**Background**

Families and first-time pilots want a camera drone that costs little, survives beginners and goes into a bag. We need a foldable camera quadcopter, flown indoors and outdoors in dry, calm weather, that sends live 720p pictures by WiFi to a phone. It is a cheap product, sold at 100,000 a year. The maker is a consumer-goods firm with a toolroom, metal and plastics shops, electronics assembly and the usual suppliers of cut, formed, moulded and catalogue parts.

**Goals**

- About 8 minutes (0.13 h) of hover on a charge.
- Full thrust of 0.7 N from each rotor. It carries nothing but its own camera.
- The view is set by hand anywhere from level to 45° down, also while the aircraft stands on a floor.
- It folds and unfolds without tools and stays open in flight.
- The pilot can tell nose from tail at dusk.
- The owner changes the battery without tools and cannot put it in wrongly. A broken propeller is changed with no more than a small screwdriver.

**Constraints**

- No more than 200 g as it takes off, blade protection included.
- No more than 400 mm across in either direction, ready to fly.
- Folded, with propellers on and blade protection off, it fits a box of 240 × 170 × 70 mm.
- Drifting into a wall with 5 N must not bring the blades into contact with anything. The protection comes off without tools.
- A hand that opens the aircraft may push with 20 N at a rotor's axis, in the direction of opening, against the end of travel.
- It runs on one 3.7 V lithium cell, charged outside the aircraft by the range's USB lead.

The designer's answer:

**What the brief asks of each corner**

Four rotors at 0.7 N lift 2.8 N. At the 200 g limit the weight is 1.96 N, a ratio of 1.4. I aim for 145 g plus about 20 g of guards, 1.62 N, which gives 1.7. The other load cases are 20 N at an arm's end and 5 N on the blade protection.

**1. Large, slow rotors, because the cell is small**

Ideal hover power falls in proportion to rotor diameter. At 165 g, four 146 mm rotors need about 5 W ideally; 60 mm rotors straight on the motors would need 146/60 = 2.4 times that, and flight time would more than halve. So the propellers are 146 mm across and geared.

The rotor diagonal is 250 mm. Neighbouring axes are then 250/√2 = 177 mm apart, with 31 mm between the discs.

**2. Hinges at mid-arm, so that all arms fold in one plane**

Hinges at the fuselage side would need arms about 78 mm long. The front and rear hinges would be only 74 mm apart, so the folded arms would have to stack at two heights.

I put fixed stubs on the fuselage and the hinges at their ends. Hinges 117.7 mm apart and 45 mm arms, folded 130° toward each other, leave 27.7 mm between rotor axes. The pods are 23.6 mm across, so 4.1 mm stays free.

**3. A stop and a click, not a lock**

Thrust runs parallel to the hinge axis and cannot fold an arm. In steady flight only the rotor's reaction tries to, with 7.6 mN·m at most. An acetal tongue, 1.6 mm thick and bent 0.4 mm, presses the arm onto its stop and should let go at 0.2 to 0.3 N·m. A lock would add a catch to release on every arm.

The hard push is 20 N × 45 mm = 0.9 N·m. The stop lies about 6 mm from the hinge axis and so takes 150 N, on roughly 8 mm²: 19 MPa on average. The sleeve's top edge sees more. The post takes about 140 N, 8.7 mm above its root: alone it would see 140 × 8.7 / 22 = 55 MPa, and ABS yields at about 40.

The arm turns on a 6.3 mm post moulded in the lower shell. A screw through the post draws the shells together.

**4. The gear drive, with its centres in one piece**

- Motor: 8.5 × 20 mm coreless brushed, 40,000 rpm loaded. Brushless motors would need four speed controllers, too dear here.
- Gears: 9 and 54 teeth, module 0.3, so 6:1 and 6,667 rpm. The centre distance is 0.3 × 63/2 = 9.45 mm.
- Full thrust takes 7.6 mN·m. The motor must give 7.6/(6 × 0.9) = 1.41 mN·m against a peak of 1.4: no margin.
- Hover takes 4.4 mN·m, or 0.81 at the motor, against 0.95 rated.
- Tooth force: 7.6 mN·m / 8.1 mm = 0.94 N on a 2 mm face.

One glass-filled nylon carrier holds both the motor's shaft end and the lower bush, so no joint lies between the gear centres. The 1.5 mm steel rotor shaft runs in two sintered bronze bushes about 23 mm apart. Its head lifts the gear, and a spacer passes the thrust into the lower bush.

**5. Guards only where a wall can touch**

Full rings would weigh more. Each guard covers about 113° on the outside, which includes the sidemost and the foremost or rearmost point of its rotor. The rail starts at 81 mm radius, 7.9 mm outside the blade tips. It is polypropylene, which bends without cracking: a channel rail on two solid spokes. A tab and two barbed prongs clip it to the pod. An arm folds fully only with its guard off.

**6. A camera that tilts without touching the floor**

The camera housing turns on two trunnions, and two squeezed O-rings hold its angle. At 45° the barrel reaches about 8.2 mm below the belly. The four screw towers therefore run on as 9 mm feet. Fins on the housing stop it at both ends, and the flex passes between them.

**7. Power, battery and leads**

Hover takes 4.4 mN·m × 529 rad/s = 2.3 W at each rotor. With gears, motors at about half efficiency and the electronics, I budget 24 W. An 850 mAh cell holds 3.15 Wh.

Each motor is limited to 2.3 A, so four draw 9.2 A. The connector carries 15 A and the 25C cell gives 21 A. The cell sits in a case that slides in from the tail; a key rib admits it one way up.

Each arm has one finished loom with two motor and two lamp cores. It lies in the open beam, passes round the hinge sleeve and plugs into the flight board from above. Pod, beam and hub are open at the top, so the plug never has to be threaded through.

A frosted bar lights the nose, and a lamp shines under each pod.

**Making it at 100,000 a year**

- Housings, arms, caps and battery case: injection-moulded ABS, with walls of about 1 mm. The lower shell needs one slide, for the battery door.
- Arms and propellers come in two hands, and hand B carries a moulded pip. Caps, carriers, lenses and guards are symmetrical and fit all four corners.
- Light bar and lenses: moulded frosted polycarbonate.
- Spur gear, spacer and tongue: moulded acetal. Pinion: moulded PA6.
- Propellers, hub caps and guards: moulded polypropylene.
- Rotor shaft: 420 stainless wire, headed, knurled, hardened and ground.
- Boards: etched and assembled. Foam: die-cut.
- Bought: motors, bushes, cell, camera and WiFi modules, connectors, the tact switch, loom sleeves, O-rings and 34 thread-forming screws.

**Putting it together**

1. Press bush and motor into each carrier, the pinion onto the motor's shaft, and the gear onto each rotor shaft, with the spacer above it. Press the upper bush into the pod cap and build both onto it.
2. Snap the lens into the arm, glue in the lamp, lower in the drive with its loom, screw the cap from below and close the beam.
3. Fit camera, clamp, WiFi module, battery plug, flight board, lamp strip and tongues into the lower shell.
4. Set the arms on their posts and plug in every lead in plain view.
5. Put the light bar into the upper shell, which carries no wires. Close the shells and drive eight screws from below.
6. Add button, top cover, propellers, guards and battery.

For service, a propeller comes off with one screw. The square barbs of the top cover are not meant for repeated opening.

**Check against the brief**

- 8 minutes: missed. 3.15 Wh / 24 W = 0.131 h, but only if the cell is emptied; with a tenth held back it is about 7 minutes. Heavier parts raise the hover power, at the 200 g limit to about 24 × (200/165)^1.5 = 32 W, so the cell must hold 32 × 0.13 / (0.9 × 3.7) = 1.25 Ah, in a larger case and bay.
- 0.7 N a rotor: missed by the sum, as the motor works at its peak torque and, within its 2.3 A, would have to be about 70 % efficient, not half. It takes a stronger motor, with current limit, plugs and pod to suit.
- Live 720p pictures: to be tested; the bought camera and WiFi modules supply them.
- View from level to 45°, also on the floor: met on a hard, flat floor, with about 0.8 mm under the barrel. On carpet, where the feet sink in, the barrel may touch. The feet must grow to 15 mm, which leaves 6.8 mm, to be tried on a deep pile.
- Folding without tools: met, as 0.3 N·m / 45 mm = 7 N at the rotor frees an arm. Staying open: to be tested, as there is no lock. A 5 N bump on a guard from straight ahead or behind turns its arm inward with 5 N × 34 mm = 0.17 N·m, the rotor adds 0.008, and the tongue may let go at 0.2. For more margin it needs a steeper notch or a thicker leaf.
- Nose and tail at dusk: to be tested.
- Battery without tools, one way only: met, as the 1.2 mm key finds 0.35 mm of play when upside down. Propeller with a screwdriver: met.
- 200 g: to be tested. I estimate about 165 g with the present motors and cell; it must be weighed with its wires and the heavier parts, for which 35 g are left. The cell, which grows from 19 to about 28 g, takes 9 g of them.
- 400 mm across: met, 2 × (88.4 + 85.8) = 348 mm.
- Folded box: met, about 215 × 150 × 60 mm, or 66 high on the longer feet, with the blades turned slantwise so that they pass each other.
- 5 N against a wall: to be tested. I estimate 6.7 mm of movement against 7.9 mm, which is thin; if the rail moves further, the spokes must be thicker. Guards come off without tools: met. A finger can still reach in between the guards, and from above and below. Full rings would leave top and underside open, and with two more spokes each would add about 4 × 6 = 24 g, which the cell and motors need. A warning must keep hands away from turning rotors; the controller stops all four when one is blocked, and what a blade does before that must be tested on a dummy finger.
- 20 N on an open arm: to be tested. The sleeve's top edge may yield locally, and so may the post unless the upper shell's boss shares its load. That share must be worked out; if it is too small, the post must be thicker or of steel.
- One 3.7 V cell: met. Charging outside: to be tested; the pack comes out, but the USB lead must have a plug that fits its blade connector.
- Low price: not costed.
- Surviving beginners: not shown. Drops onto a hard floor must show which parts need more wall.

I have yet to put the larger cell, stronger motors and longer feet into the model that follows. Without all three I won't release it.

design.py (build123d, millimetres) builds the pieces and their assembly, and ends with product, the parts list, where each made piece names the folder of its shop programs. Its other words: bodies: what moves as one, the first standing still; joins: how the copies of a body hold; joints: a tree, each at 0 in the pose drawn; after: joints that move first; holds_by: the pair that keeps a setting, or hand, or load; stops: copies that meet at the end of a range; couples: gears, screws, belts and cables; followers: pushed along until they touch; cables: drawn only; order: each copy with the way it comes from, and how far; show: about six seconds of the product at work; comes_out: pulls right out; bends: pressed aside as the other moves; limbs: a latch, tab or flap that bends as part of its piece; yearly: how many are made in a year; spec: the ratings, loads, sizes and flows of such a product; drives: what moves each axis; tools: tool points with their payload; balances: it walks, flies, swims or balances. Part 1 of 3:

FILE: design.py
"""Folding camera quadcopter: fuselage with four fixed stubs, four folding arms with geared rotors, guards and a tilting nose camera."""
import math
from functools import cache

from build123d import *


# ---- Moulding and screws
WALL, DRAFT, RIB_DRAFT, BOSS_DRAFT, NEST_DRAFT, SHORT_DRAFT = 1.0, 1.0, 0.6, 0.75, 1.5, 3  # the last for holes through a wall, and for rims
SHELL_WALL, SHOULDER_WALL, DECK_WALL, RIB, SHELF = 0.95, 0.95, 1.0, 1.3, 1.1  # of the fuselage and its fittings
ARM_WALL, CAP_WALL, CAP_ROOF, RAIL_WALL, COVER_WALL, ARM_COVER = 0.9, 1.0, 1.1, 0.8, 1.1, 1.0
SHUT_OFF = 3  # lean of the edges at which the halves of a mould shut on each other
INSIDE_R = 0.5  # where two walls meet
LEAD_IN = 0.4  # chamfers that lead a part in
BODY_SCREW, ARM_SCREW = 1.7, 1.4  # thread-forming
PILOT = {BODY_SCREW: 1.35, ARM_SCREW: 1.1}
CLEAR = {BODY_SCREW: 2.1, ARM_SCREW: 1.7}
BOSS = {BODY_SCREW: 3.6, ARM_SCREW: 3.2}
HEAD = {BODY_SCREW: (3.2, 1.4), ARM_SCREW: (2.7, 1.15)}  # across, high
PLAY = 0.2  # between mouldings that turn or slide

# ---- Layout. The nose points to -y; heights count from the belly, which stands on four feet.
DIAGONAL = 250
FOOT_HEIGHT, FOOT_D = 9, 6.3  # the screw towers run on as feet, and keep the camera off the ground at full tilt
ARM_ANGLE, ARM_LENGTH, FOLD = 41, 45, 130
ROTOR_XY = DIAGONAL / 2 / math.sqrt(2)
HINGE_X = ROTOR_XY - ARM_LENGTH * math.cos(math.radians(ARM_ANGLE))
HINGE_Y = ROTOR_XY - ARM_LENGTH * math.sin(math.radians(ARM_ANGLE))
CORNERS = {"front left": (1, -1), "rear left": (1, 1), "rear right": (-1, 1), "front right": (-1, -1)}
BLADE_ANGLE = {"front left": 44.5, "rear left": -44, "rear right": 43.5, "front right": 134.5}

# ---- Fuselage: lines from nose to tail, as (half width, y) or (half width, z)
SPLIT, CHINE_Z, BROW_Z, TAIL_BULGE = 21, 16, 19.8, 3
WAIST = [(23.6, -70.5), (26, -60), (28.3, -48), (29.3, -35), (29.5, -10), (29.5, 15), (28.4, 37), (26.6, 49), (24.5, 59.5)]
CHINE = [(18.5, -65.2), (23.3, -59.5), (27.3, -48), (28.9, -35), (29.2, -10), (29.2, 15), (28.1, 37), (26.3, 49), (24.2, 59.3)]
BELLY = [(17, -63.5), (20.8, -58), (23.5, -48), (24.5, -35), (24.8, -10), (24.8, 15), (24, 37), (22.4, 49), (20, 58.8)]
CREASE_Z = [30.6, 30.2, 29.5, 29, 29, 29, 29, 29.8, 31.5]
DECK = [(20.9, 32.1), (21.4, 34.7), (21.9, 36.9), (22.3, 37.6), (22.4, 37.3), (22.3, 37), (21.6, 36.7), (20, 36.5), (17.6, 35.9)]  # half width, z
CROWN = [0.15, 0.6, 1, 1.1, 1.1, 1, 1, 1.2, 1.6]  # rise of the deck's middle over 22 of half width
CROWN_SPAN, SHOULDER_SWELL, DECK_LOW, OVERHEAD = 22, 0.07, 27.5, 42
NOSE_Y, TAIL_Y = WAIST[0][1], WAIST[-1][1] + TAIL_BULGE
GILLS, GILL_Z = [[(26.2, -0.5), (27, 6), (29.6, 8), (29.6, 1.2)], [(26.2, 10.5), (27.2, 18.5), (29.6, 21.5), (29.6, 14)]], 30.6
GILL_LIP_Z = 31  # a lip under each gill's inner edge, which would else run out sharp
HATCH_X, HATCHES = 14.2, [(-65, -35), (-29.5, 58)]  # openings in the deck under the cover
BRIDGE_Z = (36.8, 38.1)  # the flat bar between the hatches keeps the sprue's scar clear of the cover
HATCH_BAY_X, HATCH_BAYS = 19.5, [(-29.5, 3), (11, 38)]
TOWERS, TOWER_D, TOWER_BORE = [(x, y) for x in (-17.3, 17.3) for y in (-39, 42)], 6, 3.8  # screw towers
TOWER_SEAT, TOWER_TOP, NEST, TOWER_CORE = 8.8, 10, 1.3, 19  # head seat, face for the upper boss, depth of its nest, floor of its core
GUIDE_Y = (-12, 10)  # tabs that line the shells up
BELLY_WINDOW, BELLY_WINDOW_Y = (19.5, 17), (8, 27, 46)  # under the battery
VENT, VENT_X, VENT_Y = (5, 12), 19.6, (-23, -3, 11, 25)  # along both edges of the belly
TAIL_VENT, TAIL_VENT_AT, WIFI_VENT, WIFI_VENT_PITCH = (4.5, 9), (17.2, 51.5), (20, 3), 18.6  # beside the battery, and under the WiFi module

# ---- Top cover, button and light bar
HOOK_Y, HOOK_WIDTH, HOOK_BARB, HOOK_CATCH_Z, HOOK_TIP_Z, HOOK_ROOT_Z = (-49, 7, 48), 5, 0.4, 32.8, 30.9, 35.5
NIB_X, NIB_HEIGHT = 13.5, 1.5  # catches for the hooks
PEG_AT, PEG_D, PEG_Z = (17.3, -55), 2, 33.5  # locates the cover's nose
BUTTON_Y, BUTTON_SIZE, BUTTON_TOP, BUTTON_FLANGE_Z, BUTTON_TRAVEL = 28.7, (11, 9.6), 39.3, 35.6, 0.25
BUTTON_LIFT = 0.3  # free play under the cover's collar, so that the switch never stays pressed
BAR_HALF, BAR_TOP, BAR_DEPTH, BAR_THICK, BAR_CORNER = 22.45, 32, 5, 1.1, 2.2
WING_END, WING_FLARE = 1.3, 0.93  # runs straight, and leaves the gate's scar room beside the shell; from root to tip
BAR_LUG_X, BAR_LUG = 14, (2, 1.6)  # over the jambs, behind the bar's lower edge: deep, high over the split
STRIP_SIZE, STRIP_Y, STRIP_Z, STRIP_SLOT_X = (42, 8), -63.1, 26, 19.4  # lamp strip
BOARD_THICK, LAMP_THICK = 0.8, 0.6  # of the flight board and the lamps' boards

# ---- Stubs and hinges, about the hinge with +x outward; the beam folds toward -y
KNUCKLE_R, STUB_FLARE, STUB_EDGE, STUB_WALL = 9.2, 1.3, 1.4, 1.0
STUB_LOW, STUB_TOP, STUB_CEILING = 12.4, 26.5, 24.3
STUB_VAULT, VAULT_END = 24.7, -7  # the ceiling is higher short of the knuckle
ROOT_BLENDS, ROOT_X = (8, 2.5), {"middle": 27.9, "nose": 26.6, "tail": 25, "room": 22}  # radii toward the middle and the end of the fuselage
PANEL_HALF, PANEL_TIP, PANEL_X, PANEL_DEPTH = 5.6, 4, 35.5, 0.8
POST_D, POST_PLAY, END_PLAY, WINDOW_REACH = 6.3, 0.15, 0.1, 5.1
POST_SEAT, POST_NEST = 17.5, 18.7  # head seat, face for the upper boss
POST_WELL, POST_ROOM = 3.7, 0.4  # for the head; round the upper boss: the towers line the shells up, and posts 160 apart may stray by 0.3
HUB_R, SLEEVE_D, WIRE_GAP, WIRE_GAP_Z = 7.7, 8.5, (48, 292), 20.4  # the gap's first edge is the open stop
OPEN_STOP_END, OPEN_STOP_POCKET, STOP_WEB, FOLDED_STOP_BACK, FOLDED_STOP_Y = 112, (76, 100), 2.8, 10.8, (12.5, 16)
# The detent lets an open arm go at 0.2 to 0.3 N m, a folded one at about 0.12
DETENT_ANGLE, DETENT_TIP, DETENT_NOSE, DETENT_PRELOAD, DETENT_RAMP = 140, 6.65, 0.5, 0.4, (0.8, 1)
DETENT_FLANKS = (65, 35)  # of the open and the folded notch, from the hub's rim
TONGUE_FACE, TONGUE_THICK, TONGUE_HEIGHT = 8, 1.6, 6.8
TONGUE_FREE, TONGUE_BACK, TONGUE_HEEL = 9, 15.5, (15, 16.6)  # from the nose to the fulcrum, the back rest and the heel
WIRE_FORK = (17.3, 2.4)  # on the fulcrum's buttress: where, and how wide

# ---- Arm and pod, about the rotor shaft with +x outward
BEAM_LOW, BEAM_TOP, BEAM_HALF, BEAM_TAPER = 13.7, 23.5, 7, 2
COVER_SCREW_X, COVER_ENDS, COVER_LIP_X = -27, (-38.5, -14.2), (-35, -19)
BEAM_FLOOR, COVER_Z = BEAM_LOW + ARM_WALL, BEAM_TOP - ARM_COVER
POD_R, LOBE_R, CUP_LOW, CUP_WALL, CAP_TOP = 11.8, 6.4, 4.8, 1.0, 35.5
POD_TAPER = (BEAM_TOP - BEAM_LOW) * math.tan(math.radians(RIB_DRAFT))
LEG_AT, LEG_ANGLE, LEG_D, LEG_LOW, LEG_SHELF = (-8.2, 7.9), 123, 3.4, 17.7, 1.8
LEG_BACK, WIRE_NOTCH, LAMP_DUCT = 5.8, 5, 1.05  # the duct grips the two lamp leads side by side
LOOM_Y, LOOM_SLEEVE, LOOM_SLEEVE_WALL = -3.4, (8, 1.5, 4), 0.3
CAP_SPOKE, CAP_WINDOWS, CAP_WINDOW_R = 32, [(-102, -39), (-25, 25), (39, 102)], (3.8, 10.3)
CAP_SLOT_ANGLE, CAP_SLOT_WIDTH, CAP_SLOT_Z = 143, 1.8, 26.5
SPINDLE_D, SPINDLE_TUBE, SPINDLE_BORE, SPINDLE_TOP = 6.6, 4.7, 2.3, 39.4
LENS_D, LENS_LOW, LENS_EDGE, LENS_SPIGOT, LENS_PAD, LAMP_D = 22, 3.2, 0.8, 17, (36, 54), 14.6
LENS_HOOK_Y, LENS_HOOK_WIDTH, LENS_BARB, LENS_CATCH_Z = (8.75, 9.9), 2.4, 0.5, 11.8
POD_VENT_AT, POD_VENT_D = (-12.2, 2.7), 1.9
PIP_D, PIP_HEIGHT, PIP_R, PIP_X = 1.8, 0.4, 14, -20  # under the blades and the arms of hand B, which belong together

# ---- Rotor drive: 8520 coreless motor, 9 : 54 at module 0.3
MODULE, PINION_TEETH, GEAR_TEETH, SHIFT, BACKLASH = 0.3, 9, 54, 0.45, 0.09
PINION_DEPTHS, GEAR_DEPTHS = (0.9, 1.3), (1, 1.45)  # addendum and dedendum in modules: the centres may stray by 0.1
RATIO, CENTRES = GEAR_TEETH / PINION_TEETH, MODULE * (PINION_TEETH + GEAR_TEETH) / 2
MOTOR_D, MOTOR_LENGTH, MOTOR_SHAFT, MOTOR_Z, MOTOR_GRIP = 8.5, 20, 1, 11.9, 2.8
MOTOR_RIB_ANGLES = (-120, 0, 120)
CARRIER_D, CARRIER_BORE, CARRIER_Z, CARRIER_LIP, CARRIER_SLOT = 10.4, 8.75, (11.1, 18), 3.2, (1.6, 15.5)  # the ring round the motor; the slot for the lamp's leads: wide, top
CARRIER_BOSS, CARRIER_BOSS_Z, SPIGOT_D, SPIGOT_Z = 6, (14.5, 20.3), 4.2, 17.9  # holds the lower bush, and the end of the cap's spindle
PINION_Z, PINION_WIDTH = 8.4, 3
GEAR_Z, GEAR_HUB, GEAR_FACE, GEAR_HOLES = 8.5, (4, 3.5), (0.4, 2.4), 5
SHAFT_D, SHAFT_PLAY, SHAFT_LENGTH, SHAFT_CHAMFER, FLAT_DEPTH, FLAT_WIDTH, KNURL_D = 1.5, 0.04, 38.5, 0.3, 0.3, 2.2, 1.6
SHAFT_HEAD, KEY_FLAT, KEY_LENGTH = (2.4, 0.5), 0.5, 2.4  # the key: a flat at the top end, so far from the axis and so long
DROP = 0.3  # what a shaft without its propeller, or a pinion, can sink until it rests
LAMP_TOP = GEAR_Z - SHAFT_HEAD[1] - DROP
BUSH_D, BUSH_LENGTH, BUSH_FLANGE = 3, 3, (4, 0.6)
SPACER_HIGH = CARRIER_BOSS_Z[0] - BUSH_FLANGE[1] - END_PLAY - GEAR_Z - GEAR_HUB[1]
BUSH_SEAT, RIDGE_WIDTH = BUSH_LENGTH - BUSH_FLANGE[1] + PLAY, 0.6
PRESS, PUSH, PINION_BITE, GEAR_BITE = 0.09, 0.05, 0.06, 0.08  # interference on the diameter: of crush ribs, of the spindle in its carrier, and over the knurls

# ---- Propeller: radius, chord, pitch angle, thickness
# At 6667 rpm it takes about 7.6 mN m and lifts 70 g; it hovers at 5050 rpm on 4.4 mN m.
BLADE = [(2.5, 5.6, 26, 1.9), (8, 9.3, 24, 1.6), (16, 14, 19.5, 1.35), (23, 16.3, 16.5, 1.2), (31, 15.7, 15, 1.1),
         (45, 13.5, 13, 1.0), (60, 11.2, 11, 0.95), (70, 9.6, 10, 0.9), (72, 8.9, 10, 0.9), (73, 7.2, 10, 0.9)]
BLADE_Z, BLADE_CAMBER = 46.8, 0.04
BLADE_EDGE = 0.6  # blunt enough to fill
HUB_LOW, HUB_TOP, HUB_D, HUB_NECK, HUB_WAIST_Z = 40.2, 49.8, 8, 5.6, 44.4
HUB_CAP_D, HUB_CAP_RISE, HUB_CAP_PLUG = 6.6, 1.4, (5, 1.9)
SPRUE_D, SPRUE_ROOM = 1.4, 0.55  # the sprue's stub stands in the hollow of the cap, with room for its scar
SET_SCREW_Z, SET_SCREW_BOSS, SET_SCREW_LENGTH = 43.2, 3.8, 4  # its point reaches the shaft 0.65 before its head could seat
BLADE_SHIFT = 0.2  # both blades stand so far off the axis, away from the screw, and balance it

# ---- Guard: the spoke's lower and upper edge as (radius, z)
GUARD_ANGLE, RAIL_R, RAIL_Z, SPOKE_WIDTH, COLLAR_R, GUARD_EDGE = 55, (81, 85.8), (42, 46.5), 4.4, 14.8, 0.5
GUARD_LOW, GUARD_TAB, GEAR_WAY = 19.1, (4, 2), 17.9  # the tab: wide, high; the prongs' rests leave the gear its way in
PRONG_Y, PRONG_HEIGHT, PRONG_ROOT, PRONG_CATCH, PRONG_BARB, PRONG_SWING = (7.4, 9.8), 3.2, 5.7, (-3, 9.5), 0.45, 4.6
PRONG_MIDDLE = sum(PRONG_Y) / 2
SPOKE_UNDER = [(13, 19.2), (30, 19.2), (45, 20.1), (60, 22.6), (70, 25.8), (78, 30), (81.8, 33.6)]
SPOKE_OVER = [(13, 24.1), (30, 24.4), (45, 25.5), (60, 28), (70, 31.3), (76, 34.6), (79.3, 38.4)]
SPOKE_NECK, SPOKE_TOE = (81.3, 44), [(83, 38), (84.7, 38.2), (85.6, 39.4)]  # where it meets the rail, and the toe under the rail's end

# ---- Camera, about its pivot with +z along the lens
PIVOT_Y, PIVOT_Z, TILT = -60.5, 8.7, 45
CAMERA_SIZE, CAMERA_FACE, BARREL_D, BARREL_TIP, LENS_HOLE = (23, 14.6), 6, [(16.4, 13.5), (15.6, 12.9)], 18, 8
TRUNNION_D, TRUNNION_END, CHEEK_X = 3, 14.2, 12.3
CAMERA_PEG, CAMERA_PEG_D, CAMERA_SCREW, CAMERA_SEAT = (8.8, -2.8), 1.5, (8, 2.8), -1.3
FIN_X, FIN_WIDTH, FIN_LENGTH, FIN_LOW, FIN_HIGH = 9, 4.2, 9.3, -5.8, -3.8  # stop fins; the flex passes between them
FLEX_SLOT, FLEX_LOW, FLEX_TAIL = (13.2, 1.5), -2.7, 12.5  # passes the tail of a 24-way 0.5 mm flex
FLEX_LOOP_Z = 10  # crest of the flex's slack for the tilt
SENSOR_Z, SENSOR_SIZE, CAMERA_WALL = 1.5, 9, 1.1
NOTCH_HALF, NOTCH_Y, NOTCH_TOP = 11.9, -56.5, 18.5
JAMB_X, JAMB_Y, JAMB_LOW = 15.8, -66.5, 1.5  # the upright rib on each side of the camera
CLAMP_Z = PIVOT_Z + FIN_LENGTH * math.sin(math.radians(TILT)) + FIN_HIGH * math.cos(math.radians(TILT))
CLAMP_SCREW, CLAMP_RIB = (16.6, -50.5), (29, 3.5)  # the rib: long, high

# ---- Battery
CELL_SIZE, CELL_Y = (25, 45, 9), 29.5
CASE_HALF, CASE_Y, CASE_Z, CASE_WALL, LID_THICK = 13.7, (-2, 69), (1.1, 13.1), 0.9, 1.0
CASE_NOSE, DOOR_FLARE, KEY_X, KEY_SIZE = 0.6, 0.6, 9.5, (1.2, 1.2)  # lead-ins, and the rib that lets the pack in one way up
GRIP_Y, GRIP_RIB = (63.6, 65.4, 67.2), (0.9, 0.5)  # ribs on the end that stands out of the tail: wide, high
WELD_RIDGE = (0.45, 0.3)  # energy director on the tray's rim: wide, high
BAY_PLAY, LIP_Y, LIP_LENGTH, LIP_REACH = 0.2, (5, 27), 6, 1.8
LATCH_WIDTH, LATCH_THICK, LATCH_ROOT, LATCH_CATCH, LATCH_TIP = 10, 1.5, 46.5, 60.6, 68.5  # about 4 N on the tab free the pack
LATCH_BARB, LATCH_SWING, LATCH_ROOM, LATCH_TAB, LATCH_SHROUD = 1.3, 6.6, 3.1, 0.6, 1.8
CONNECTOR_SIZE, CONNECTOR_Z, BLADE_PITCH, PLUG_EAR = (10, 6, 5), 5, 5, (8, -5.2)
CONNECTOR_REST_X, CELL_STOP_X, LID_LIP, STOP_LENGTH = 3.5, 8.5, 0.8, 3.5

# ---- Electronics
BOARD_SIZE, BOARD_CORNER, BOARD_Y, BOARD_Z = (39, 54), 2, 11, 17
BOARD_INSET, ARM_SOCKET_Y = 3.2, 9.5  # of the rows of screws and sockets; either side of the board's middle
BOARD_ROW_X, BOARD_ROW_Y = BOARD_SIZE[0] / 2 - BOARD_INSET, BOARD_SIZE[1] / 2 - BOARD_INSET
BOARD_HOLES = [(sx * BOARD_ROW_X, BOARD_Y + sy * BOARD_ROW_Y) for sx in (-1, 1) for sy in (-1, 1)]
EH, PH = (2.5, 0.95, 2.5, (-2.2, 1.6)), (2, 0.75, 1.95, (-2.8, 1.7))  # JST headers: pitch, hole, end beyond the last pin, sides
SOCKET_HEIGHT, PLUG_PROUD = 6, 1.5
ARM_SOCKETS = {name: (BOARD_ROW_X * sx, BOARD_Y + ARM_SOCKET_Y * sy, 90 * sx) for name, (sx, sy) in CORNERS.items()}  # x, y, turn
WIFI_SOCKET, LAMP_SOCKET = ((x, BOARD_Y - BOARD_ROW_Y, 0) for x in (-8, 9))
BATTERY_PADS, BATTERY_HOLE = [(-3, -7.6), (3, -7.6)], 1.3
BAROMETER_AT, FOAM_D, FOAM_THICK, FOAM_RING, FOAM_CORNER = (10.2, 29.5), 10, 3, (4, 1.5), 1  # the ring: its window, thick
SWITCH_SIZE, SWITCH_HEIGHT = (6, 6, 3.4), 15
LAMP_PADS, LAMP_PAD_SIZE, STRIP_PADS, WIRE_HOLE = [(-4.6, -0.9), (-4.6, 0.9)], (2.4, 1.2), [(7.2, -1.2), (9.7, -1.2)], 0.6
WIFI_SIZE, WIFI_Y, WIFI_LEAD_AT, FLEX_SOCKET_Y, TAPE_SIZE = (27, 24, 0.8), -30, (-8.5, 2.5), -9.5, (20, 14, 1.5)
FAR = 60  # reach of cutters


# ---------------------------------------------------------------- shared features
def polar(r, angle, about=(0, 0)):
    return about[0] + r * math.cos(math.radians(angle)), about[1] + r * math.sin(math.radians(angle))


def drafted(sketch, z0, z1, angle=DRAFT):
    """The sketch at z0, drawn to z1 and narrowing on the way."""
    solids, neutral = [], Plane((0, 0, z0), z_dir=(0, 0, z1 - z0))
    for face in sketch.faces():
        solid = Solid.extrude(Pos(0, 0, z0) * face, (0, 0, z1 - z0))
        solids.append(solid.draft([f for f in solid.faces() if abs(f.normal_at().Z) < 0.5], neutral, angle) if angle else solid)
    return solids[0] if len(solids) == 1 else Compound(solids)


def post(d, z0, z1, at=(0, 0), angle=BOSS_DRAFT):
    """A boss or a cored hole, d across at z0."""
    plane, high = Plane((*at, z0), x_dir=(1, 0, 0), z_dir=(0, 0, z1 - z0)), abs(z1 - z0)
    return Solid.make_cone(d / 2, d / 2 - high * math.tan(math.radians(angle)), high, plane) if angle else Solid.make_cylinder(d / 2, high, plane)


def hole(d, z0, z1, at=(0, 0)):
    return post(d, z0, z1, at, 0)


def opening(d, z0, z1, at=(0, 0)):
    """A hole through a wall, d across at z0, that widens toward the half that forms it."""
    return post(d, z0, z1, at, -SHORT_DRAFT)


def pilot(screw, z0, z1, at=(0, 0)):
    """A deep cored hole for a thread-forming screw."""
    return post(PILOT[screw], z0, z1, at, DRAFT)


def lead_in(d, z, way, at=(0, 0), size=LEAD_IN):
    """The chamfer in the mouth of a bore that runs from z up (1) or down (-1)."""
    return Solid.make_cone(d / 2 + size, d / 2 - 0.1, size + 0.1, Plane((*at, z), x_dir=(1, 0, 0), z_dir=(0, 0, way)))


def pointed(solid, way=1, size=LEAD_IN):
    """Chamfered round its top (1) or its bottom (-1)."""
    return solid.chamfer(size, None, solid.faces().sort_by(Axis.Z)[-1 if way > 0 else 0].edges())


def rounded(room, way=-1, radius=INSIDE_R):
    """A room with the corner round its floor (-1) or its ceiling (1) filled."""
    return room.fillet(radius, room.faces().sort_by(Axis.Z)[-1 if way > 0 else 0].edges())


def lean(height):
    """How far a shut-off leans over that height."""
    return height * math.tan(math.radians(SHUT_OFF))


def along_x(outline, x0, x1):
    """A prism on an outline in (y, z)."""
    return Solid.extrude(Plane.YZ.offset(x0) * polygon(*outline), (x1 - x0, 0, 0))


def along_y(outline, y0, y1):
    """A prism on an outline in (x, z)."""
    return Solid.extrude(Plane.XZ.offset(-y0) * polygon(*outline), (0, y1 - y0, 0))


def polygon(*points):
    return Face(Wire.make_polygon(points))


def rib(x, y, z0, z1, angle=RIB_DRAFT):
    """A rib or a cored pocket that spans x and y at z0."""
    return drafted(polygon((x[0], y[0]), (x[1], y[0]), (x[1], y[1]), (x[0], y[1])), z0, z1, angle)


def span(middle, length):
    return middle - length / 2, middle + length / 2


def both_sides(shape, plane=Plane.YZ):
    return [shape, shape.mirror(plane)]


def four_corners(shape):
    """A feature of the rear left stub, on all four stubs."""
    rear = both_sides(Pos(HINGE_X, HINGE_Y) * Rot(0, 0, ARM_ANGLE) * shape)
    return [s for one in rear for s in both_sides(one, Plane.XZ)]


def sector(radii, angles):
    inner, outer = ([polar(r, a) for a in (angles[0], sum(angles) / 2, angles[1])] for r in radii)
    return Face(Wire([Edge.make_three_point_arc(*outer), Edge.make_line(outer[2], inner[2]),
                      Edge.make_three_point_arc(*inner[::-1]), Edge.make_line(inner[0], outer[0])]))


# ---------------------------------------------------------------- fuselage bodies
def ring(line, z, inset=0, nose=0, tail=0, inside=False):
    """A closed line round the fuselage: straight across the nose, bowed across the tail. Inside a shell, its corners at the tail are round."""
    heights = z if isinstance(z, list) else [z] * len(line)
    left = [Vector(x - inset, y, h) for (x, y), h in zip(line, heights)]
    left[0] += Vector((line[1][0] - line[0][0]) / (line[1][1] - line[0][1]) * nose, nose, 0)
    left[-1] -= Vector(0, tail, 0)
    right = [Vector(-p.X, p.Y, p.Z) for p in left]
    steps = [y - NOSE_Y for _, y in WAIST]
    bow = Vector(0, line[-1][1] + TAIL_BULGE * (line[-1][0] / WAIST[-1][0]) ** 2 - tail, heights[-1])
    side, stern = Edge.make_spline(left, parameters=steps), Edge.make_spline([left[-1], bow, right[-1]])
    edges = [side, stern, Edge.make_spline(right[::-1], parameters=[steps[-1] - s for s in steps[::-1]])]
    if inside:
        cut, end = INSIDE_R / side.length, INSIDE_R / stern.length
        edges = [edge.trim(*kept) for edge, kept in zip(edges, ((0, 1 - cut), (end, 1 - end), (cut, 1)))]
        corners = [Edge.make_spline([a @ 1, b @ 0], tangents=[a % 1, b % 0]) for a, b in zip(edges, edges[1:])]
        edges = [edges[0], corners[0], edges[1], corners[1], edges[2]]
    return Wire([Edge.make_line(right[0], left[0]), *edges])


@cache
def lower_hull(wall=0):
    def chin(line):
        """The wall is measured across the slant of the chin."""
        return [(x - 0.3 * wall * (k < 2), y) for k, (x, y) in enumerate(line)]

    top = SPLIT + (1 if wall else 0)
    levels = [(chin(BELLY), wall, 0.8 * wall), (chin(CHINE), CHINE_Z + 0.5 * wall, 1.1 * wall), (WAIST, BROW_Z + 0.7 * wall, wall + 0.03), (WAIST, top, wall)]
    return Solid.make_loft([ring(*level, wall, wall, wall > 0) for level in levels], ruled=True)


@cache
def upper_hull(wall=0):
    """Upright sides to the crease, then a swelling shoulder that runs on past the deck. A room is open at the nose."""
    def shoulder(share):
        line, heights = [], []
        for (x, y), crease, (half, z) in zip(WAIST, CREASE_Z, DECK):
            run, rise, swell = x - 0.2 - half, z - crease, 4 * SHOULDER_SWELL * share * (1 - share)
            line.append((x - 0.2 - run * share + swell * rise, y))
            heights.append(crease + rise * share + swell * run - wall * (0.25 + 0.45 * share) * max(1, 1.2 * run / rise))
        return line, heights

    def level(share):
        line, heights = shoulder(share)
        line[-1] = (line[-1][0], line[-1][1] + TAIL_BULGE * (1 - (line[-1][0] / WAIST[-1][0]) ** 2))
        return ring(line, heights, wall * (1 - 0.25 * share), nose + 0.15 + 0.05 * share, tail + 0.25 + 0.25 * share, wall > 0)

    nose, tail = -2 * bool(wall), 1.2 * wall
    foot = ring(WAIST, SPLIT - bool(wall), wall, nose, tail, wall > 0)
    line, _ = shoulder(1)
    line[-1] = (line[-1][0], line[-1][1] + TAIL_BULGE * (1 - (line[-1][0] / WAIST[-1][0]) ** 2))
    crest = ring(line, OVERHEAD, 0.75 * wall + 0.3, nose + 0.4, tail + 0.7, wall > 0)
    skins = [Shell.make_loft([foot, level(0)], ruled=True), Shell.make_loft([level(0), level(0.5), level(1)]), Shell.make_loft([level(1), crest], ruled=True)]
    return Solid(Shell([Face(foot), Face(crest), *(f for s in skins for f in s.faces())])).fix()


@cache
def roof(low, high):
    """The layer from low to high above the crowned deck."""
    rows = [(y, z + crown * (half / CROWN_SPAN) ** 2, crown) for (_, y), (half, z), crown in zip(WAIST, DECK, CROWN)]
    rows = [(rows[0][0] - 8, rows[0][1] - 2.3, rows[0][2]), *rows, (rows[-1][0] + 10, rows[-1][1] - 0.2, rows[-1][2] + 0.4)]
    half, wires = 1.5 * CROWN_SPAN, []
    for y, z, crown in rows:
        under, over = ([(-half, y, z + h - 2.25 * crown), (0, y, z + h), (half, y, z + h - 2.25 * crown)] for h in (low, high))
        wires.append(Wire([Edge.make_spline(under), Edge.make_line(under[2], over[2]), Edge.make_spline(over[::-1]), Edge.make_line(over[0], under[0])]))
    return Solid.make_loft(wires)


AHEAD, ABEAM = (Vector(polar(1, a - ARM_ANGLE)) for a in (90, 180))  # along the fuselage and toward it, seen from a stub


def stub_roots(knuckle, *reach):
    """Where the two sides of a stub are so far from the fuselage's middle."""
    return [p + way * ((HINGE_X - x - p.dot(ABEAM)) / way.dot(ABEAM)) for p, way, x in zip((knuckle @ 1, knuckle @ 0), (knuckle % 1, -(knuckle % 0)), reach)]


def knuckle_arc(r):
    return Edge.make_three_point_arc(*(polar(r, a) for a in (STUB_FLARE - 90, 0, 90 - STUB_FLARE)))


def stub_outline(end):
    """A stub of the "nose" or the "tail", with the blends that run into the fuselage."""
    with BuildSketch() as plan:
        with BuildLine():
            add(knuckle := knuckle_arc(KNUCKLE_R))
            roots = stub_roots(knuckle, ROOT_X[end], ROOT_X["middle"])
            ends = [roots[0] + AHEAD * 6, roots[1] - AHEAD * 4.5]
            Polyline(knuckle @ 1, roots[0], ends[0], ends[0] + AHEAD * 7 + ABEAM * 6, ends[1] + ABEAM * 5, ends[1], roots[1], knuckle @ 0)
        make_face()
        for root, radius in zip(roots[::-1], ROOT_BLENDS):
            fillet(plan.vertices().sort_by_distance(root)[0], radius)
    return plan.sketch


def four_stubs(feature):
    """feature(end) on the two stubs at each end."""
    return [s for end, pick in (("tail", slice(0, 4, 2)), ("nose", slice(1, 4, 2))) for s in four_corners(feature(end))[pick]]


@cache
def stubs(face_z):
    def stub(end):
        with BuildPart() as p:
            add(drafted(stub_outline(end), SPLIT, face_z))
            rim = p.faces().sort_by(Axis.Z)[-1 if face_z > SPLIT else 0].edges()
            fillet(rim.sort_by(Axis.X)[-1], STUB_EDGE if face_z > SPLIT else WALL)
        return p.part
    return four_stubs(stub)


def stub_rooms(floor_z, wall=STUB_WALL, ribs=()):
    with BuildSketch() as plan:
        with BuildLine():
            add(knuckle := knuckle_arc(KNUCKLE_R - wall))
            Polyline(knuckle @ 1, *stub_roots(knuckle, ROOT_X["room"], ROOT_X["room"]), knuckle @ 0)
        make_face()
    way = math.copysign(1, floor_z - SPLIT)
    room = drafted(plan.sketch, SPLIT - 0.5 * way, floor_z)
    return four_corners(rounded(room.cut(*ribs) if ribs else room, way))


def beam_half(from_hinge):
    return BEAM_HALF - from_hinge * math.tan(math.radians(BEAM_TAPER))


def fold_window(floor_z, reach=24):
    """What the beam sweeps in the stub's wall; its edges are shut-offs, and meet at the split."""
    play = END_PLAY + lean(SPLIT - STUB_FLOOR)
    opened = [*(Vector(x, beam_half(x) + play) for x in (0, WINDOW_REACH)), Vector(WINDOW_REACH + 2, KNUCKLE_R + 1), Vector(reach / 2, KNUCKLE_R + 1)]
    folded = [Vector(x, -beam_half(x) - play).rotate(Axis.Z, -FOLD) for x in (reach, 0)]
    outline = polygon(*opened, (reach / 2, -reach / 2), (-reach / 2, -reach / 1.2), *folded)
    return drafted(outline, SPLIT + math.copysign(0.01, SPLIT - floor_z), floor_z, SHUT_OFF)


def tongue_frame():
    """+x points from the hinge to the detent, +y along the tongue to its root."""
    return Rot(0, 0, DETENT_ANGLE)


STUB_FLOOR = STUB_LOW + SHELL_WALL


def tongue_buttress():
    """Runs across the stub, behind the fulcrum."""
    return tongue_frame() * rib((TONGUE_FACE + TONGUE_THICK + 0.9, FAR), (TONGUE_FREE, TONGUE_FREE + SHELF), STUB_FLOOR - 0.3, STUB_FLOOR + TONGUE_HEIGHT - 0.4)


def tongue_seat():
    """A fulcrum, and a pocket for the tongue's heel. A fork on the buttress guides the loom."""
    back, low, top, (fork, gap) = TONGUE_FACE + TONGUE_THICK - 0.04, STUB_FLOOR - 0.3, STUB_FLOOR + TONGUE_HEIGHT, WIRE_FORK
    buttress, rest = (TONGUE_FREE, TONGUE_FREE + SHELF), beam_half(TONGUE_BACK) + 0.3
    walls = [pointed(rib((back, back + RIB), (TONGUE_FREE, TONGUE_HEEL[0]), low, top), 1, 0.3),
             pointed(rib((rest, TONGUE_FACE + 0.04), (TONGUE_BACK, TONGUE_BACK + 6), low, top), 1, 0.3), rib((rest + 0.5, back + 2), (TONGUE_HEEL[1], TONGUE_HEEL[1] + WALL), low, top - 0.4),
             *(rib(span(fork + way * (gap + RIB) / 2, RIB), buttress, low, STUB_VAULT - PLAY) for way in (-1, 1))]
    within = rib((-FAR, 0), span(0, 2 * KNUCKLE_R - 0.4), STUB_LOW, STUB_TOP, 0)
    return [(tongue_frame() * wall) & within for wall in walls]


def open_stop():
    """A box across the hub's gap, with a lead-in under its face; above the split it grows onto the knuckle's wall."""
    inner, top, blocks = SLEEVE_D / 2 + PLAY, STUB_CEILING + 0.3, []
    pocket = drafted(sector((inner + 1.6, KNUCKLE_R - STUB_WALL - 0.6), OPEN_STOP_POCKET), WIRE_GAP_Z, STUB_CEILING - 0.5, RIB_DRAFT)
    for outer, low in ((KNUCKLE_R - STUB_WALL - PLAY, WIRE_GAP_Z + PLAY), (KNUCKLE_R - 0.5, SPLIT + PLAY)):
        ramp = Rot(0, 0, WIRE_GAP[0]) * along_x([(-0.1, low - 0.1), (LEAD_IN + 0.1, low - 0.1), (-0.1, low + LEAD_IN + 0.1)], 0, FAR)
        blocks.append(drafted(sector((inner, outer), (WIRE_GAP[0], OPEN_STOP_END)), top, low, RIB_DRAFT) - ramp - pocket)
    return blocks


def folded_stop():
    """A cored block beside the folded beam, which also keeps the detent tongue in its seat; above the split it grows onto the stub's wall."""
    near, far = FOLDED_STOP_Y
    plan = lambda end: polygon((beam_half(near) - 0.1, near), (FOLDED_STOP_BACK, near), (FOLDED_STOP_BACK, end), (beam_half(end) - 0.1, end))
    core = rib((TONGUE_FACE - 0.3, FOLDED_STOP_BACK - 0.8), (near + WALL, far - WALL + 0.2), STUB_FLOOR, STUB_VAULT)
    return [tongue_frame() * (drafted(plan(end), STUB_VAULT + 0.3, low, RIB_DRAFT) - core) for end, low in ((far, STUB_FLOOR + TONGUE_HEIGHT + 0.15), (far + 1.2, SPLIT + PLAY))]


def camera_notch():
    return rib(span(0, 2 * NOTCH_HALF + 0.4), (NOSE_Y - 5, NOTCH_Y), -0.5, NOTCH_TOP)


def camera_jambs(wall=0):
    return both_sides(rib((NOTCH_HALF + 0.1 + wall, JAMB_X - wall), (JAMB_Y + wall, PIVOT_Y - 2 + wall), CHINE_Z + 1.6 + wall, JAMB_LOW + wall))


BAY_HALF, LIP_Z = CASE_HALF + BAY_PLAY, CASE_Z[1] + BAY_PLAY


def under_lips(x, z0, z1):
    """What lies within x of the wedge under each battery lip."""
    foot = lean(LIP_Z + 0.5)
    wedges = [rib((BAY_HALF - LIP_REACH - 0.1 - foot, FAR), span(y, LIP_LENGTH + 2 * foot), -0.5, BOARD_Z, SHUT_OFF) for y in LIP_Y]
    return [s for wedge in wedges for s in both_sides(wedge & rib(x, span(0, 2 * FAR), z0, z1))]


def lip_windows():
    """Vents in the belly, through which the undersides of the battery lips are formed."""
    return under_lips((0, BAY_HALF + 0.15), -0.5, LIP_Z)


def belly_vents():
    with BuildSketch() as plan:
        with Locations(*((0, y) for y in BELLY_WINDOW_Y)):
            RectangleRounded(*BELLY_WINDOW, 2)
        with Locations(*((way * VENT_X, y) for way in (-1, 1) for y in VENT_Y)):
            RectangleRounded(*VENT, 2)
        with Locations(*((way * TAIL_VENT_AT[0], TAIL_VENT_AT[1]) for way in (-1, 1))):
            RectangleRounded(*TAIL_VENT, 2)
        with Locations(*((0, y) for y in span(WIFI_Y, WIFI_VENT_PITCH))):
            SlotOverall(*WIFI_VENT)
    return plan.sketch


def battery_door(y0, y1):
    """With the groove for the pack's key; it flares outward at the sides, the sill and the lintel."""
    half, low, top, flare = BAY_HALF, SHELL_WALL, LIP_Z, DOOR_FLARE
    sides, sill, lintel = TAIL_Y - 3, TAIL_Y - 4, TAIL_Y - 1.2
    side = [(y0, low), (sill, low), (sill + 2, low - 0.5), (y1, low - 0.5), (y1, top + flare), (lintel + flare, top + flare), (lintel, top), (y0, top)]
    plan = [(half, y0), (half, sides), (half + flare, sides + 1.2), (half + flare, y1)]
    door = along_x(side, -FAR, FAR) & drafted(polygon(*plan, *((-x, y) for x, y in plan[::-1])), 0, SPLIT, 0)
    return door + rib(span(KEY_X, KEY_SIZE[0] + 1), (y0, y1), top - 1, top + KEY_SIZE[1] + 0.1, 0)


def cheek_ramps(way):
    """Lead the friction rings in between the cheeks, below (-1) or above (1) the pivot."""
    x = CHEEK_X - 0.05
    return both_sides(along_y([(x - 0.1, PIVOT_Z - way * 0.1), (x + LEAD_IN, PIVOT_Z - way * 0.1), (x - 0.1, PIVOT_Z + way * 1.2)], *span(PIVOT_Y, 5.4)))


def bar_lugs():
    """They rise from the brow behind the light bar, and lead its lower edge in."""
    face, top, foot = NOSE_Y + BAR_THICK + END_PLAY, SPLIT + BAR_LUG[1], NOTCH_TOP + 0.2
    wall, back = NOSE_Y + SHELL_WALL / 2, face + BAR_LUG[0]
    side = [(wall, BROW_Z + 0.3), (wall, SPLIT), (face, SPLIT), (face, top - LEAD_IN), (face + LEAD_IN, top), (back, top), (back, foot)]
    return both_sides(along_x(side, 0, FAR) & rib(span(BAR_LUG_X, RIB), (NOSE_Y, back), foot, top))


def board_post_cores(more=0):
    return [post(2 + more, -0.1, BOARD_Z - 6.5 + more, at) for at in BOARD_HOLES]


# ---------------------------------------------------------------- fuselage pieces
@cache
def make_lower_shell():
    bay, root = BAY_HALF, SHELL_WALL / 2
    inside = Compound([lower_hull(root)])
    with BuildPart() as p:
        add(lower_hull())
        add(stubs(STUB_LOW) + camera_jambs())
        # Blends under the roots of the stubs
        split(bisect_by=Plane.YZ)
        under_stubs = p.edges().filter_by_position(Axis.Z, *span(STUB_LOW, 0.01))
        fillet(under_stubs.filter_by(lambda e: e.length > KNUCKLE_R and e.bounding_box().size.X < KNUCKLE_R / 2), INSIDE_R)
        mirror(about=Plane.YZ)
        add([rounded(lower_hull(SHELL_WALL)), *camera_jambs(SHELL_WALL)], mode=Mode.SUBTRACT)
        add(stub_rooms(STUB_FLOOR, ribs=[tongue_buttress()]), mode=Mode.SUBTRACT)
        add(four_corners(fold_window(STUB_FLOOR)), mode=Mode.SUBTRACT)
        # Hinge posts with their thrust rings, and the seats of the detent tongues
        add(four_corners(hole(SLEEVE_D, STUB_FLOOR - 0.3, BEAM_LOW - END_PLAY)))
        add(four_corners(pointed(post(POST_D, STUB_FLOOR, BEAM_TOP))))
        for wall in tongue_seat():
            add(four_corners(wall))
        add(four_corners(post(POST_WELL, STUB_LOW - 0.1, POST_SEAT)), mode=Mode.SUBTRACT)
        nest = BOSS[BODY_SCREW] + POST_ROOM
        add(four_corners(post(nest, BEAM_TOP + 0.1, POST_NEST, angle=NEST_DRAFT) + lead_in(nest - 0.1, BEAM_TOP, -1, size=0.3)), mode=Mode.SUBTRACT)
        add(four_corners(opening(CLEAR[BODY_SCREW], POST_SEAT, POST_NEST)), mode=Mode.SUBTRACT)
        # Screw towers with their feet, and the posts of the flight board
        add([post(TOWER_D, root, TOWER_TOP + NEST, at) for at in TOWERS])
        add([pointed(post(FOOT_D, root, -FOOT_HEIGHT, at), -1, 0.3) for at in TOWERS])
        fillet(p.edges().filter_by(GeomType.CIRCLE).filter_by_position(Axis.Z, *span(0, 0.01)), INSIDE_R)
        add([post(TOWER_BORE + 0.2, -FOOT_HEIGHT - 0.1, TOWER_SEAT, at) for at in TOWERS], mode=Mode.SUBTRACT)
        add([hole(BOSS[BODY_SCREW] + PLAY, TOWER_TOP, SPLIT + 1, at) + lead_in(BOSS[BODY_SCREW] + PLAY, TOWER_TOP + NEST, -1, at) for at in TOWERS], mode=Mode.SUBTRACT)
        add([opening(CLEAR[BODY_SCREW], TOWER_SEAT, TOWER_TOP, at) for at in TOWERS], mode=Mode.SUBTRACT)
        add([post(BOSS[ARM_SCREW] + 0.6, root, BOARD_Z, at) for at in BOARD_HOLES])
        add([pilot(ARM_SCREW, BOARD_Z, BOARD_Z - 5.4, at) for at in BOARD_HOLES] + board_post_cores(), mode=Mode.SUBTRACT)
        # Battery bay: lips over vents, cooling windows, end stops and the door in the tail
        add(under_lips((bay - 0.3, bay + SHELF), root, LIP_Z + SHELF))
        add([s for y in LIP_Y for s in both_sides(rib((bay - LIP_REACH, bay + 0.6), span(y, LIP_LENGTH - 0.3), LIP_Z, LIP_Z + SHELF, 0))])
        add(lip_windows(), mode=Mode.SUBTRACT)
        add(drafted(belly_vents(), 0, 2 * SHELL_WALL, -SHORT_DRAFT), mode=Mode.SUBTRACT)
        add(both_sides(rib((bay - 3, bay - 3 + RIB), (CASE_Y[0] - STOP_LENGTH, CASE_Y[0]), root, CONNECTOR_Z)))
        add(battery_door(TAIL_Y - 6, TAIL_Y + 1), mode=Mode.SUBTRACT)
        # Pocket of the battery plug: rests, side walls, a back stop and a boss under each ear
        plug_side, plug_y = CONNECTOR_SIZE[0] / 2, (CASE_Y[0] - CONNECTOR_SIZE[1], CASE_Y[0] - 0.3)
        add(both_sides(rib((CONNECTOR_REST_X, plug_side + 0.5), plug_y, root, CONNECTOR_Z - CONNECTOR_SIZE[2] / 2)))
        add(both_sides(pointed(rib((plug_side, plug_side + 1.6), plug_y, root, CONNECTOR_Z + 0.4), 1, 0.3)))
        add(rib(span(0, 2), span(plug_y[0] - STOP_LENGTH / 2, STOP_LENGTH), root, CONNECTOR_Z))
        add(both_sides(post(BOSS[ARM_SCREW] + 0.3, root, CONNECTOR_Z + 0.5, PLUG_EAR)))
        add(both_sides(hole(PILOT[ARM_SCREW], SHELL_WALL, CONNECTOR_Z + 1, PLUG_EAR)), mode=Mode.SUBTRACT)
        # Camera bay: cheeks with saddles, level stops and bosses for the clamp
        add(camera_notch(), mode=Mode.SUBTRACT)
        add(both_sides(rib((CHEEK_X - 0.05, CHEEK_X + 1.5), (PIVOT_Y - 3.4, PIVOT_Y + 4), root, PIVOT_Z)))
        add([Pos(0, PIVOT_Y, PIVOT_Z) * Rot(0, 90, 0) * hole(TRUNNION_D + PLAY, -TRUNNION_END, TRUNNION_END), *cheek_ramps(-1)], mode=Mode.SUBTRACT)
        add(both_sides(rib(span(FIN_X, FIN_WIDTH - 1), span(PIVOT_Y + FIN_LENGTH - 1, RIB), root, PIVOT_Z + FIN_LOW)))
        add(both_sides(post(BOSS[ARM_SCREW] + 0.6, root, CLAMP_Z, CLAMP_SCREW)))
        add(both_sides(pilot(ARM_SCREW, CLAMP_Z, CLAMP_Z - 5, CLAMP_SCREW)), mode=Mode.SUBTRACT)
        # Lugs behind the light bar, fence round the WiFi module, grooves for the ends of the lamp strip and tabs that line the shells up
        add(bar_lugs())
        add(both_sides(rib(span((WIFI_SIZE[0] + RIB) / 2 + 0.2, RIB), span(WIFI_Y + 2, 6), root, 3.8)))
        add([rib(span(0, 6), span(WIFI_Y + way * ((WIFI_SIZE[1] + RIB) / 2 + 0.2), RIB), root, 3.3) for way in (-1, 1)])
        strip_y, strip_end, strip_low = STRIP_Y - LAMP_THICK / 2, STRIP_SIZE[0] / 2 + 0.15, STRIP_Z - STRIP_SIZE[1] / 2 - 0.02
        holder = rib((STRIP_SLOT_X, strip_end + SHELF), span(strip_y, 3.3), CHINE_Z, STRIP_Z + 1)
        add(both_sides(holder & inside) + both_sides(holder & hole(3 * FAR, SPLIT, OVERHEAD)))
        mouth = [(strip_y - 0.9, STRIP_Z + 1.1), (strip_y - 0.45, STRIP_Z + 0.3), (strip_y - 0.4, strip_low)]
        add(along_x([*mouth, *((2 * strip_y - y, z) for y, z in mouth[::-1])], -strip_end, strip_end), mode=Mode.SUBTRACT)
        for y in GUIDE_Y:
            add(both_sides(rib((WAIST[4][0] - 2.7, WAIST[4][0] - SHELL_WALL), span(y, RIB), 8, SPLIT + 0.9) & inside))
            add(both_sides(rib((WAIST[4][0] - 1.5, WAIST[4][0] - 0.5), span(y, WALL), 12, SPLIT, 0) & inside))
    return p.part

def panel():
    """The sunk panel on a stub; its inner end runs along the fuselage."""
    slant = math.tan(math.radians(ARM_ANGLE))
    root = (PANEL_X - HINGE_X) / math.cos(math.radians(ARM_ANGLE))
    with BuildSketch() as plan:
        Polygon((root - (PANEL_HALF + 0.3) * slant, -PANEL_HALF - 0.3), (PANEL_TIP, -PANEL_HALF + 0.3), (PANEL_TIP, PANEL_HALF - 0.3),
                (root + (PANEL_HALF + 0.3) * slant, PANEL_HALF + 0.3), align=None)
        fillet(plan.vertices().sort_by(Axis.X)[-2:], 4)
        fillet(plan.vertices().sort_by(Axis.X)[:2], 1.5)
    return drafted(plan.sketch, STUB_TOP + 0.1, STUB_TOP - PANEL_DEPTH, 15)


def bar_outline(play=0, beyond=0):
    x, low, top = BAR_HALF + play, SPLIT + 0.12 - beyond, BAR_TOP + play + beyond
    corner = BAR_CORNER + beyond
    return polygon((-x, low), (x, low), (x, top - corner), (x - corner, top), (corner - x, top), (-x, top - corner))


def bar_seat(depth):
    """Open above and below: the cover and the lower shell close it."""
    return Pos(0, NOSE_Y) * Rot(90, 0, 0) * drafted(bar_outline(0.08, 1), 1, -depth, 0)


def nib_room(y):
    return rib((NIB_X - 1, HATCH_X + 0.1), span(y, HOOK_WIDTH + 0.2), HOOK_CATCH_Z + 0.3, OVERHEAD, -SHUT_OFF)


def gills():
    return [s for gill in GILLS for s in both_sides(drafted(polygon(*gill), GILL_Z, OVERHEAD, -SHUT_OFF))]


def peg_holes():
    """Square, and open toward the cover, so that they lead its pegs in."""
    return both_sides(rib(*(span(at, PEG_D) for at in PEG_AT), PEG_Z, OVERHEAD, -SHUT_OFF))


def tower_cores():
    """The long bosses are cored out from above."""
    return [post(2.4, OVERHEAD, TOWER_CORE, at) for at in TOWERS]


@cache
def make_upper_shell():
    deck_z = max(z for _, z in DECK) + 1
    bosses = [pointed(post(BOSS[BODY_SCREW] + 0.7, deck_z, TOWER_TOP, at), -1, 0.3) for at in TOWERS]
    short_of_panels = rib(span(0, 2 * (PANEL_X - RIB)), span(0, 3 * FAR), SPLIT - 1, STUB_TOP)
    with BuildPart() as inside:
        # Bosses for the shell screws, lips behind the gills, catches for the cover, ribs that keep the lamp strip down
        add(bosses)
        for (x0, y0), (x1, y1), *_ in GILLS:
            add(both_sides(drafted(polygon((x0 - WALL, y0), (x0 + 0.3, y0 + 0.5), (x1 + 0.3, y1), (x1 - WALL, y1)), deck_z, GILL_LIP_Z, RIB_DRAFT)))
        add(rib(span(0, 2 * HATCH_X), (HATCHES[0][1] - 3, HATCHES[1][0] + 3), deck_z, BRIDGE_Z[0]))
        for y in HOOK_Y:
            add(both_sides(rib((HATCH_X - 0.3, HATCH_X + RIB), span(y, HOOK_WIDTH + 1), deck_z, HOOK_CATCH_Z)))
        add(both_sides(rib(span(HATCH_X + 2, WALL), span(STRIP_Y - LAMP_THICK / 2, 3), deck_z - 3, STRIP_Z + STRIP_SIZE[1] / 2 + PLAY)))
    with BuildPart() as room:
        add(upper_hull(SHOULDER_WALL))
        add(roof(-DECK_WALL, 14), mode=Mode.SUBTRACT)
        add(inside.part, mode=Mode.SUBTRACT)
    with BuildPart() as p:
        add(upper_hull())
        add(roof(0, 14), mode=Mode.SUBTRACT)
        add(hole(2 * FAR, BRIDGE_Z[1], OVERHEAD), mode=Mode.SUBTRACT)
        add(stubs(STUB_TOP))
        add(room.part, mode=Mode.SUBTRACT)
        add(stub_rooms(STUB_CEILING), mode=Mode.SUBTRACT)
        add([s & short for s, short in zip(stub_rooms(STUB_VAULT), four_corners(rib((-FAR, VAULT_END), span(0, FAR), SPLIT, STUB_TOP)))], mode=Mode.SUBTRACT)
        add([s & short_of_panels for s in stub_rooms(STUB_TOP - DECK_WALL)], mode=Mode.SUBTRACT)
        add(four_corners(fold_window(STUB_CEILING)), mode=Mode.SUBTRACT)
        add([*four_corners(panel()), bar_seat(BAR_THICK + 0.05)], mode=Mode.SUBTRACT)
        add(gills(), mode=Mode.SUBTRACT)
        add([boss & hole(3 * FAR, 0, SPLIT) for boss in bosses])
        # Hinge bosses, thrust rings and the stops of the arms
        add(four_corners(hole(SLEEVE_D, STUB_CEILING + 0.3, BEAM_TOP + PLAY)))
        add(four_corners(post(BOSS[BODY_SCREW], BEAM_TOP + PLAY, POST_NEST, angle=NEST_DRAFT)))
        add(four_corners(pilot(BODY_SCREW, POST_NEST, STUB_CEILING)), mode=Mode.SUBTRACT)
        for block in (*open_stop(), *folded_stop()):
            add(four_corners(block))
        # Hatches, catches and holes
        with BuildSketch(mode=Mode.PRIVATE) as hatches:
            for y0, y1 in HATCHES:
                with Locations((0, (y0 + y1) / 2)):
                    RectangleRounded(2 * (HATCH_X - 0.1 + lean(OVERHEAD - HOOK_CATCH_Z)), y1 - y0 + 0.3, 3)
            for y0, y1 in HATCH_BAYS:
                with Locations((0, (y0 + y1) / 2)):
                    RectangleRounded(2 * (HATCH_BAY_X + lean(OVERHEAD - deck_z)), y1 - y0 + 0.3, 3)
        add(drafted(hatches.sketch, OVERHEAD, DECK_LOW, SHORT_DRAFT), mode=Mode.SUBTRACT)
        for y in HOOK_Y:
            nib = polygon((NIB_X, HOOK_CATCH_Z), (HATCH_X + 0.3, HOOK_CATCH_Z), (HATCH_X + 0.3, HOOK_CATCH_Z + NIB_HEIGHT + 0.8), (NIB_X, HOOK_CATCH_Z + 0.8))
            add(both_sides(Rot(90, 0, 0) * drafted(nib, *span(-y, HOOK_WIDTH), 0)))
        add([pilot(BODY_SCREW, TOWER_TOP, TOWER_TOP + 7.4, at) for at in TOWERS], mode=Mode.SUBTRACT)
        add(tower_cores(), mode=Mode.SUBTRACT)
        add(peg_holes(), mode=Mode.SUBTRACT)
    return p.part


def oval(more, z0, z1, at=(0, 0)):
    """The button's outline, larger all round by more."""
    with BuildSketch() as plan:
        with Locations(at):
            Ellipse(BUTTON_SIZE[0] / 2 + more, BUTTON_SIZE[1] / 2 + more)
    return drafted(plan.sketch, z0, z1, 0)


@cache
def cover_plan():
    line = [(half, y) for (half, _), (_, y) in zip(DECK, WAIST)]
    line[-1] = (line[-1][0], line[-1][1] + TAIL_BULGE * (1 - (line[-1][0] / WAIST[-1][0]) ** 2))
    return Face(ring(line, 0, 0.1, 0.2, 0.6))


@cache
def make_top_cover():
    leg, top = NIB_X - 0.1, OVERHEAD
    with BuildPart() as p:
        add(drafted(cover_plan(), DECK_LOW, top, 0))
        # Hooks with square barbs, nose pegs and the collar that guides the button
        add(roof(-12, 0.05), mode=Mode.SUBTRACT)
        hook = polygon((leg - SHELF - 0.2, top), (leg - SHELF - 0.05, HOOK_TIP_Z), (leg - 0.2, HOOK_TIP_Z), (NIB_X + HOOK_BARB, HOOK_CATCH_Z - 2 * HOOK_BARB),
                       (NIB_X + HOOK_BARB, HOOK_CATCH_Z - 0.05), (leg, HOOK_CATCH_Z - 0.05), (leg, HOOK_ROOT_Z), (NIB_X + HOOK_BARB, HOOK_ROOT_Z), (NIB_X + HOOK_BARB + 0.06, top))
        for y in HOOK_Y:
            add(both_sides((Rot(90, 0, 0) * drafted(hook, *span(-y, HOOK_WIDTH + 1), 0)) & rib((0, FAR), span(y, HOOK_WIDTH), top, DECK_LOW)))
        add(both_sides(hole(PEG_D, top, PEG_Z, PEG_AT)))
        add(oval(0.25 + SHELF, top, BUTTON_FLANGE_Z + BUTTON_LIFT, (0, BUTTON_Y)))
        add(roof(COVER_WALL, 14), mode=Mode.SUBTRACT)
        add(oval(0.25, top, DECK_LOW, (0, BUTTON_Y)), mode=Mode.SUBTRACT)
    return p.part


@cache
def make_power_button():
    with BuildPart() as p:
        add(oval(0, BUTTON_FLANGE_Z - 0.5, BUTTON_TOP))
        fillet(p.edges().sort_by(Axis.Z)[-1], 0.9)
        # Flange, hollow and the stem that reaches the switch
        add(oval(1.2, BUTTON_FLANGE_Z - WALL, BUTTON_FLANGE_Z))
        add(oval(-1.1, BUTTON_FLANGE_Z - WALL, BUTTON_TOP - 1.8), mode=Mode.SUBTRACT)
        add(post(2.6, BUTTON_TOP - 1, BOARD_Z + BOARD_THICK + SWITCH_HEIGHT))
    return p.part


@cache
def make_light_bar():
    """A shallow channel: +z is forward, y is the height in the aircraft. Its wings wedge it in the nose."""
    root = BAR_HALF - 0.1
    tip = root + WING_FLARE
    outside = [(root, -0.8), (tip, WING_END - BAR_DEPTH), (tip, -BAR_DEPTH)]
    wing = polygon(*outside, *((x - BAR_THICK, z) for x, z in outside[::-1]))
    with BuildPart() as p:
        extrude(bar_outline(), BAR_THICK, dir=(0, 0, -1))
        add(both_sides((Rot(90, 0, 0) * drafted(wing, -SPLIT, -BAR_TOP, 0)) & rib((0, FAR), (SPLIT + 0.2, BAR_TOP - BAR_CORNER - 0.6), 0, -BAR_DEPTH)))
    return p.part


# ---------------------------------------------------------------- arms
def pod_outline(inset=0):
    """A drop: the gear's circle and the motor's."""
    a = 180 - math.degrees(math.acos((POD_R - LOBE_R) / CENTRES))
    with BuildSketch() as plan:
        with BuildLine():
            gear = ThreePointArc(*(polar(POD_R - inset, k) for k in (-a, 0, a)))
            motor = ThreePointArc(*(polar(LOBE_R - inset, k, (-CENTRES, 0)) for k in (a, 180, -a)))
            Line(gear @ 1, motor @ 0)
            Line(motor @ 1, gear @ 0)
        make_face()
    return plan.sketch


def beam_outline(inset=0, end=-CENTRES + 1):
    with BuildSketch() as plan:
        near, far = beam_half(0) - inset, beam_half(ARM_LENGTH + end) - inset
        Polygon((-ARM_LENGTH, -near), (end, -far), (end, far), (-ARM_LENGTH, near), align=None)
        with Locations((-ARM_LENGTH, 0)):
            Circle(HUB_R - inset)
    return plan.sketch


def cup_room(inset=CUP_WALL):
    grow = (BEAM_TOP + 1 - BEAM_LOW) * math.tan(math.radians(RIB_DRAFT))
    return drafted(pod_outline(inset - grow), BEAM_TOP + 1, CUP_LOW + ARM_WALL * inset / CUP_WALL, RIB_DRAFT)


def wire_gap():
    """The hub is open above its detent band, so that the wires stay put while it turns."""
    return Pos(-ARM_LENGTH, 0) * drafted(sector((POST_D / 2, KNUCKLE_R + 0.4), WIRE_GAP), BEAM_TOP + 0.1, WIRE_GAP_Z, RIB_DRAFT)


DETENTS = (DETENT_ANGLE, DETENT_ANGLE + FOLD)


def detent_notches(z):
    """At either stop the nose stands on the flank that it must climb, lifted by its preload, and presses the arm home."""
    notches, root, out = [], DETENT_TIP + 0.1, HUB_R + 0.6
    for angle, flank, side in zip(DETENTS, DETENT_FLANKS, (1, -1)):
        x, y = polar(DETENT_NOSE, 180 - flank, (DETENT_TIP + DETENT_NOSE + DETENT_PRELOAD, 0))
        low, high = ((r, y + (r - x) / math.tan(math.radians(flank))) for r in (root, out))
        back = low[1] - 0.5
        notch = drafted(polygon(*((u, side * v) for u, v in (low, high, (out, back - out + root), (root, back)))), WIRE_GAP_Z + 0.1, z, RIB_DRAFT)
        notches.append(Pos(-ARM_LENGTH, 0) * Rot(0, 0, angle) * notch)
    return notches


def wire_notch():
    return rib((-CENTRES - LOBE_R - 0.5, -CENTRES), span(0, WIRE_NOTCH), BEAM_TOP + 0.1, BEAM_FLOOR)


def leg_slots(width, z0, z1):
    """Scallops on the line of the cap's screws, open to the side."""
    with BuildSketch() as plan:
        with Locations(Pos(*LEG_AT) * Rot(0, 0, LEG_ANGLE) * Pos(2, 0)):
            SlotCenterToCenter(4, width)
    return both_sides(drafted(plan.sketch, z0, z1, RIB_DRAFT), Plane.XZ)


def screw_scallops():
    """Room for the cap screws' heads and a driver."""
    return leg_slots(HEAD[ARM_SCREW][0] + 0.6, CUP_LOW - 0.1, LEG_LOW - LEG_SHELF)
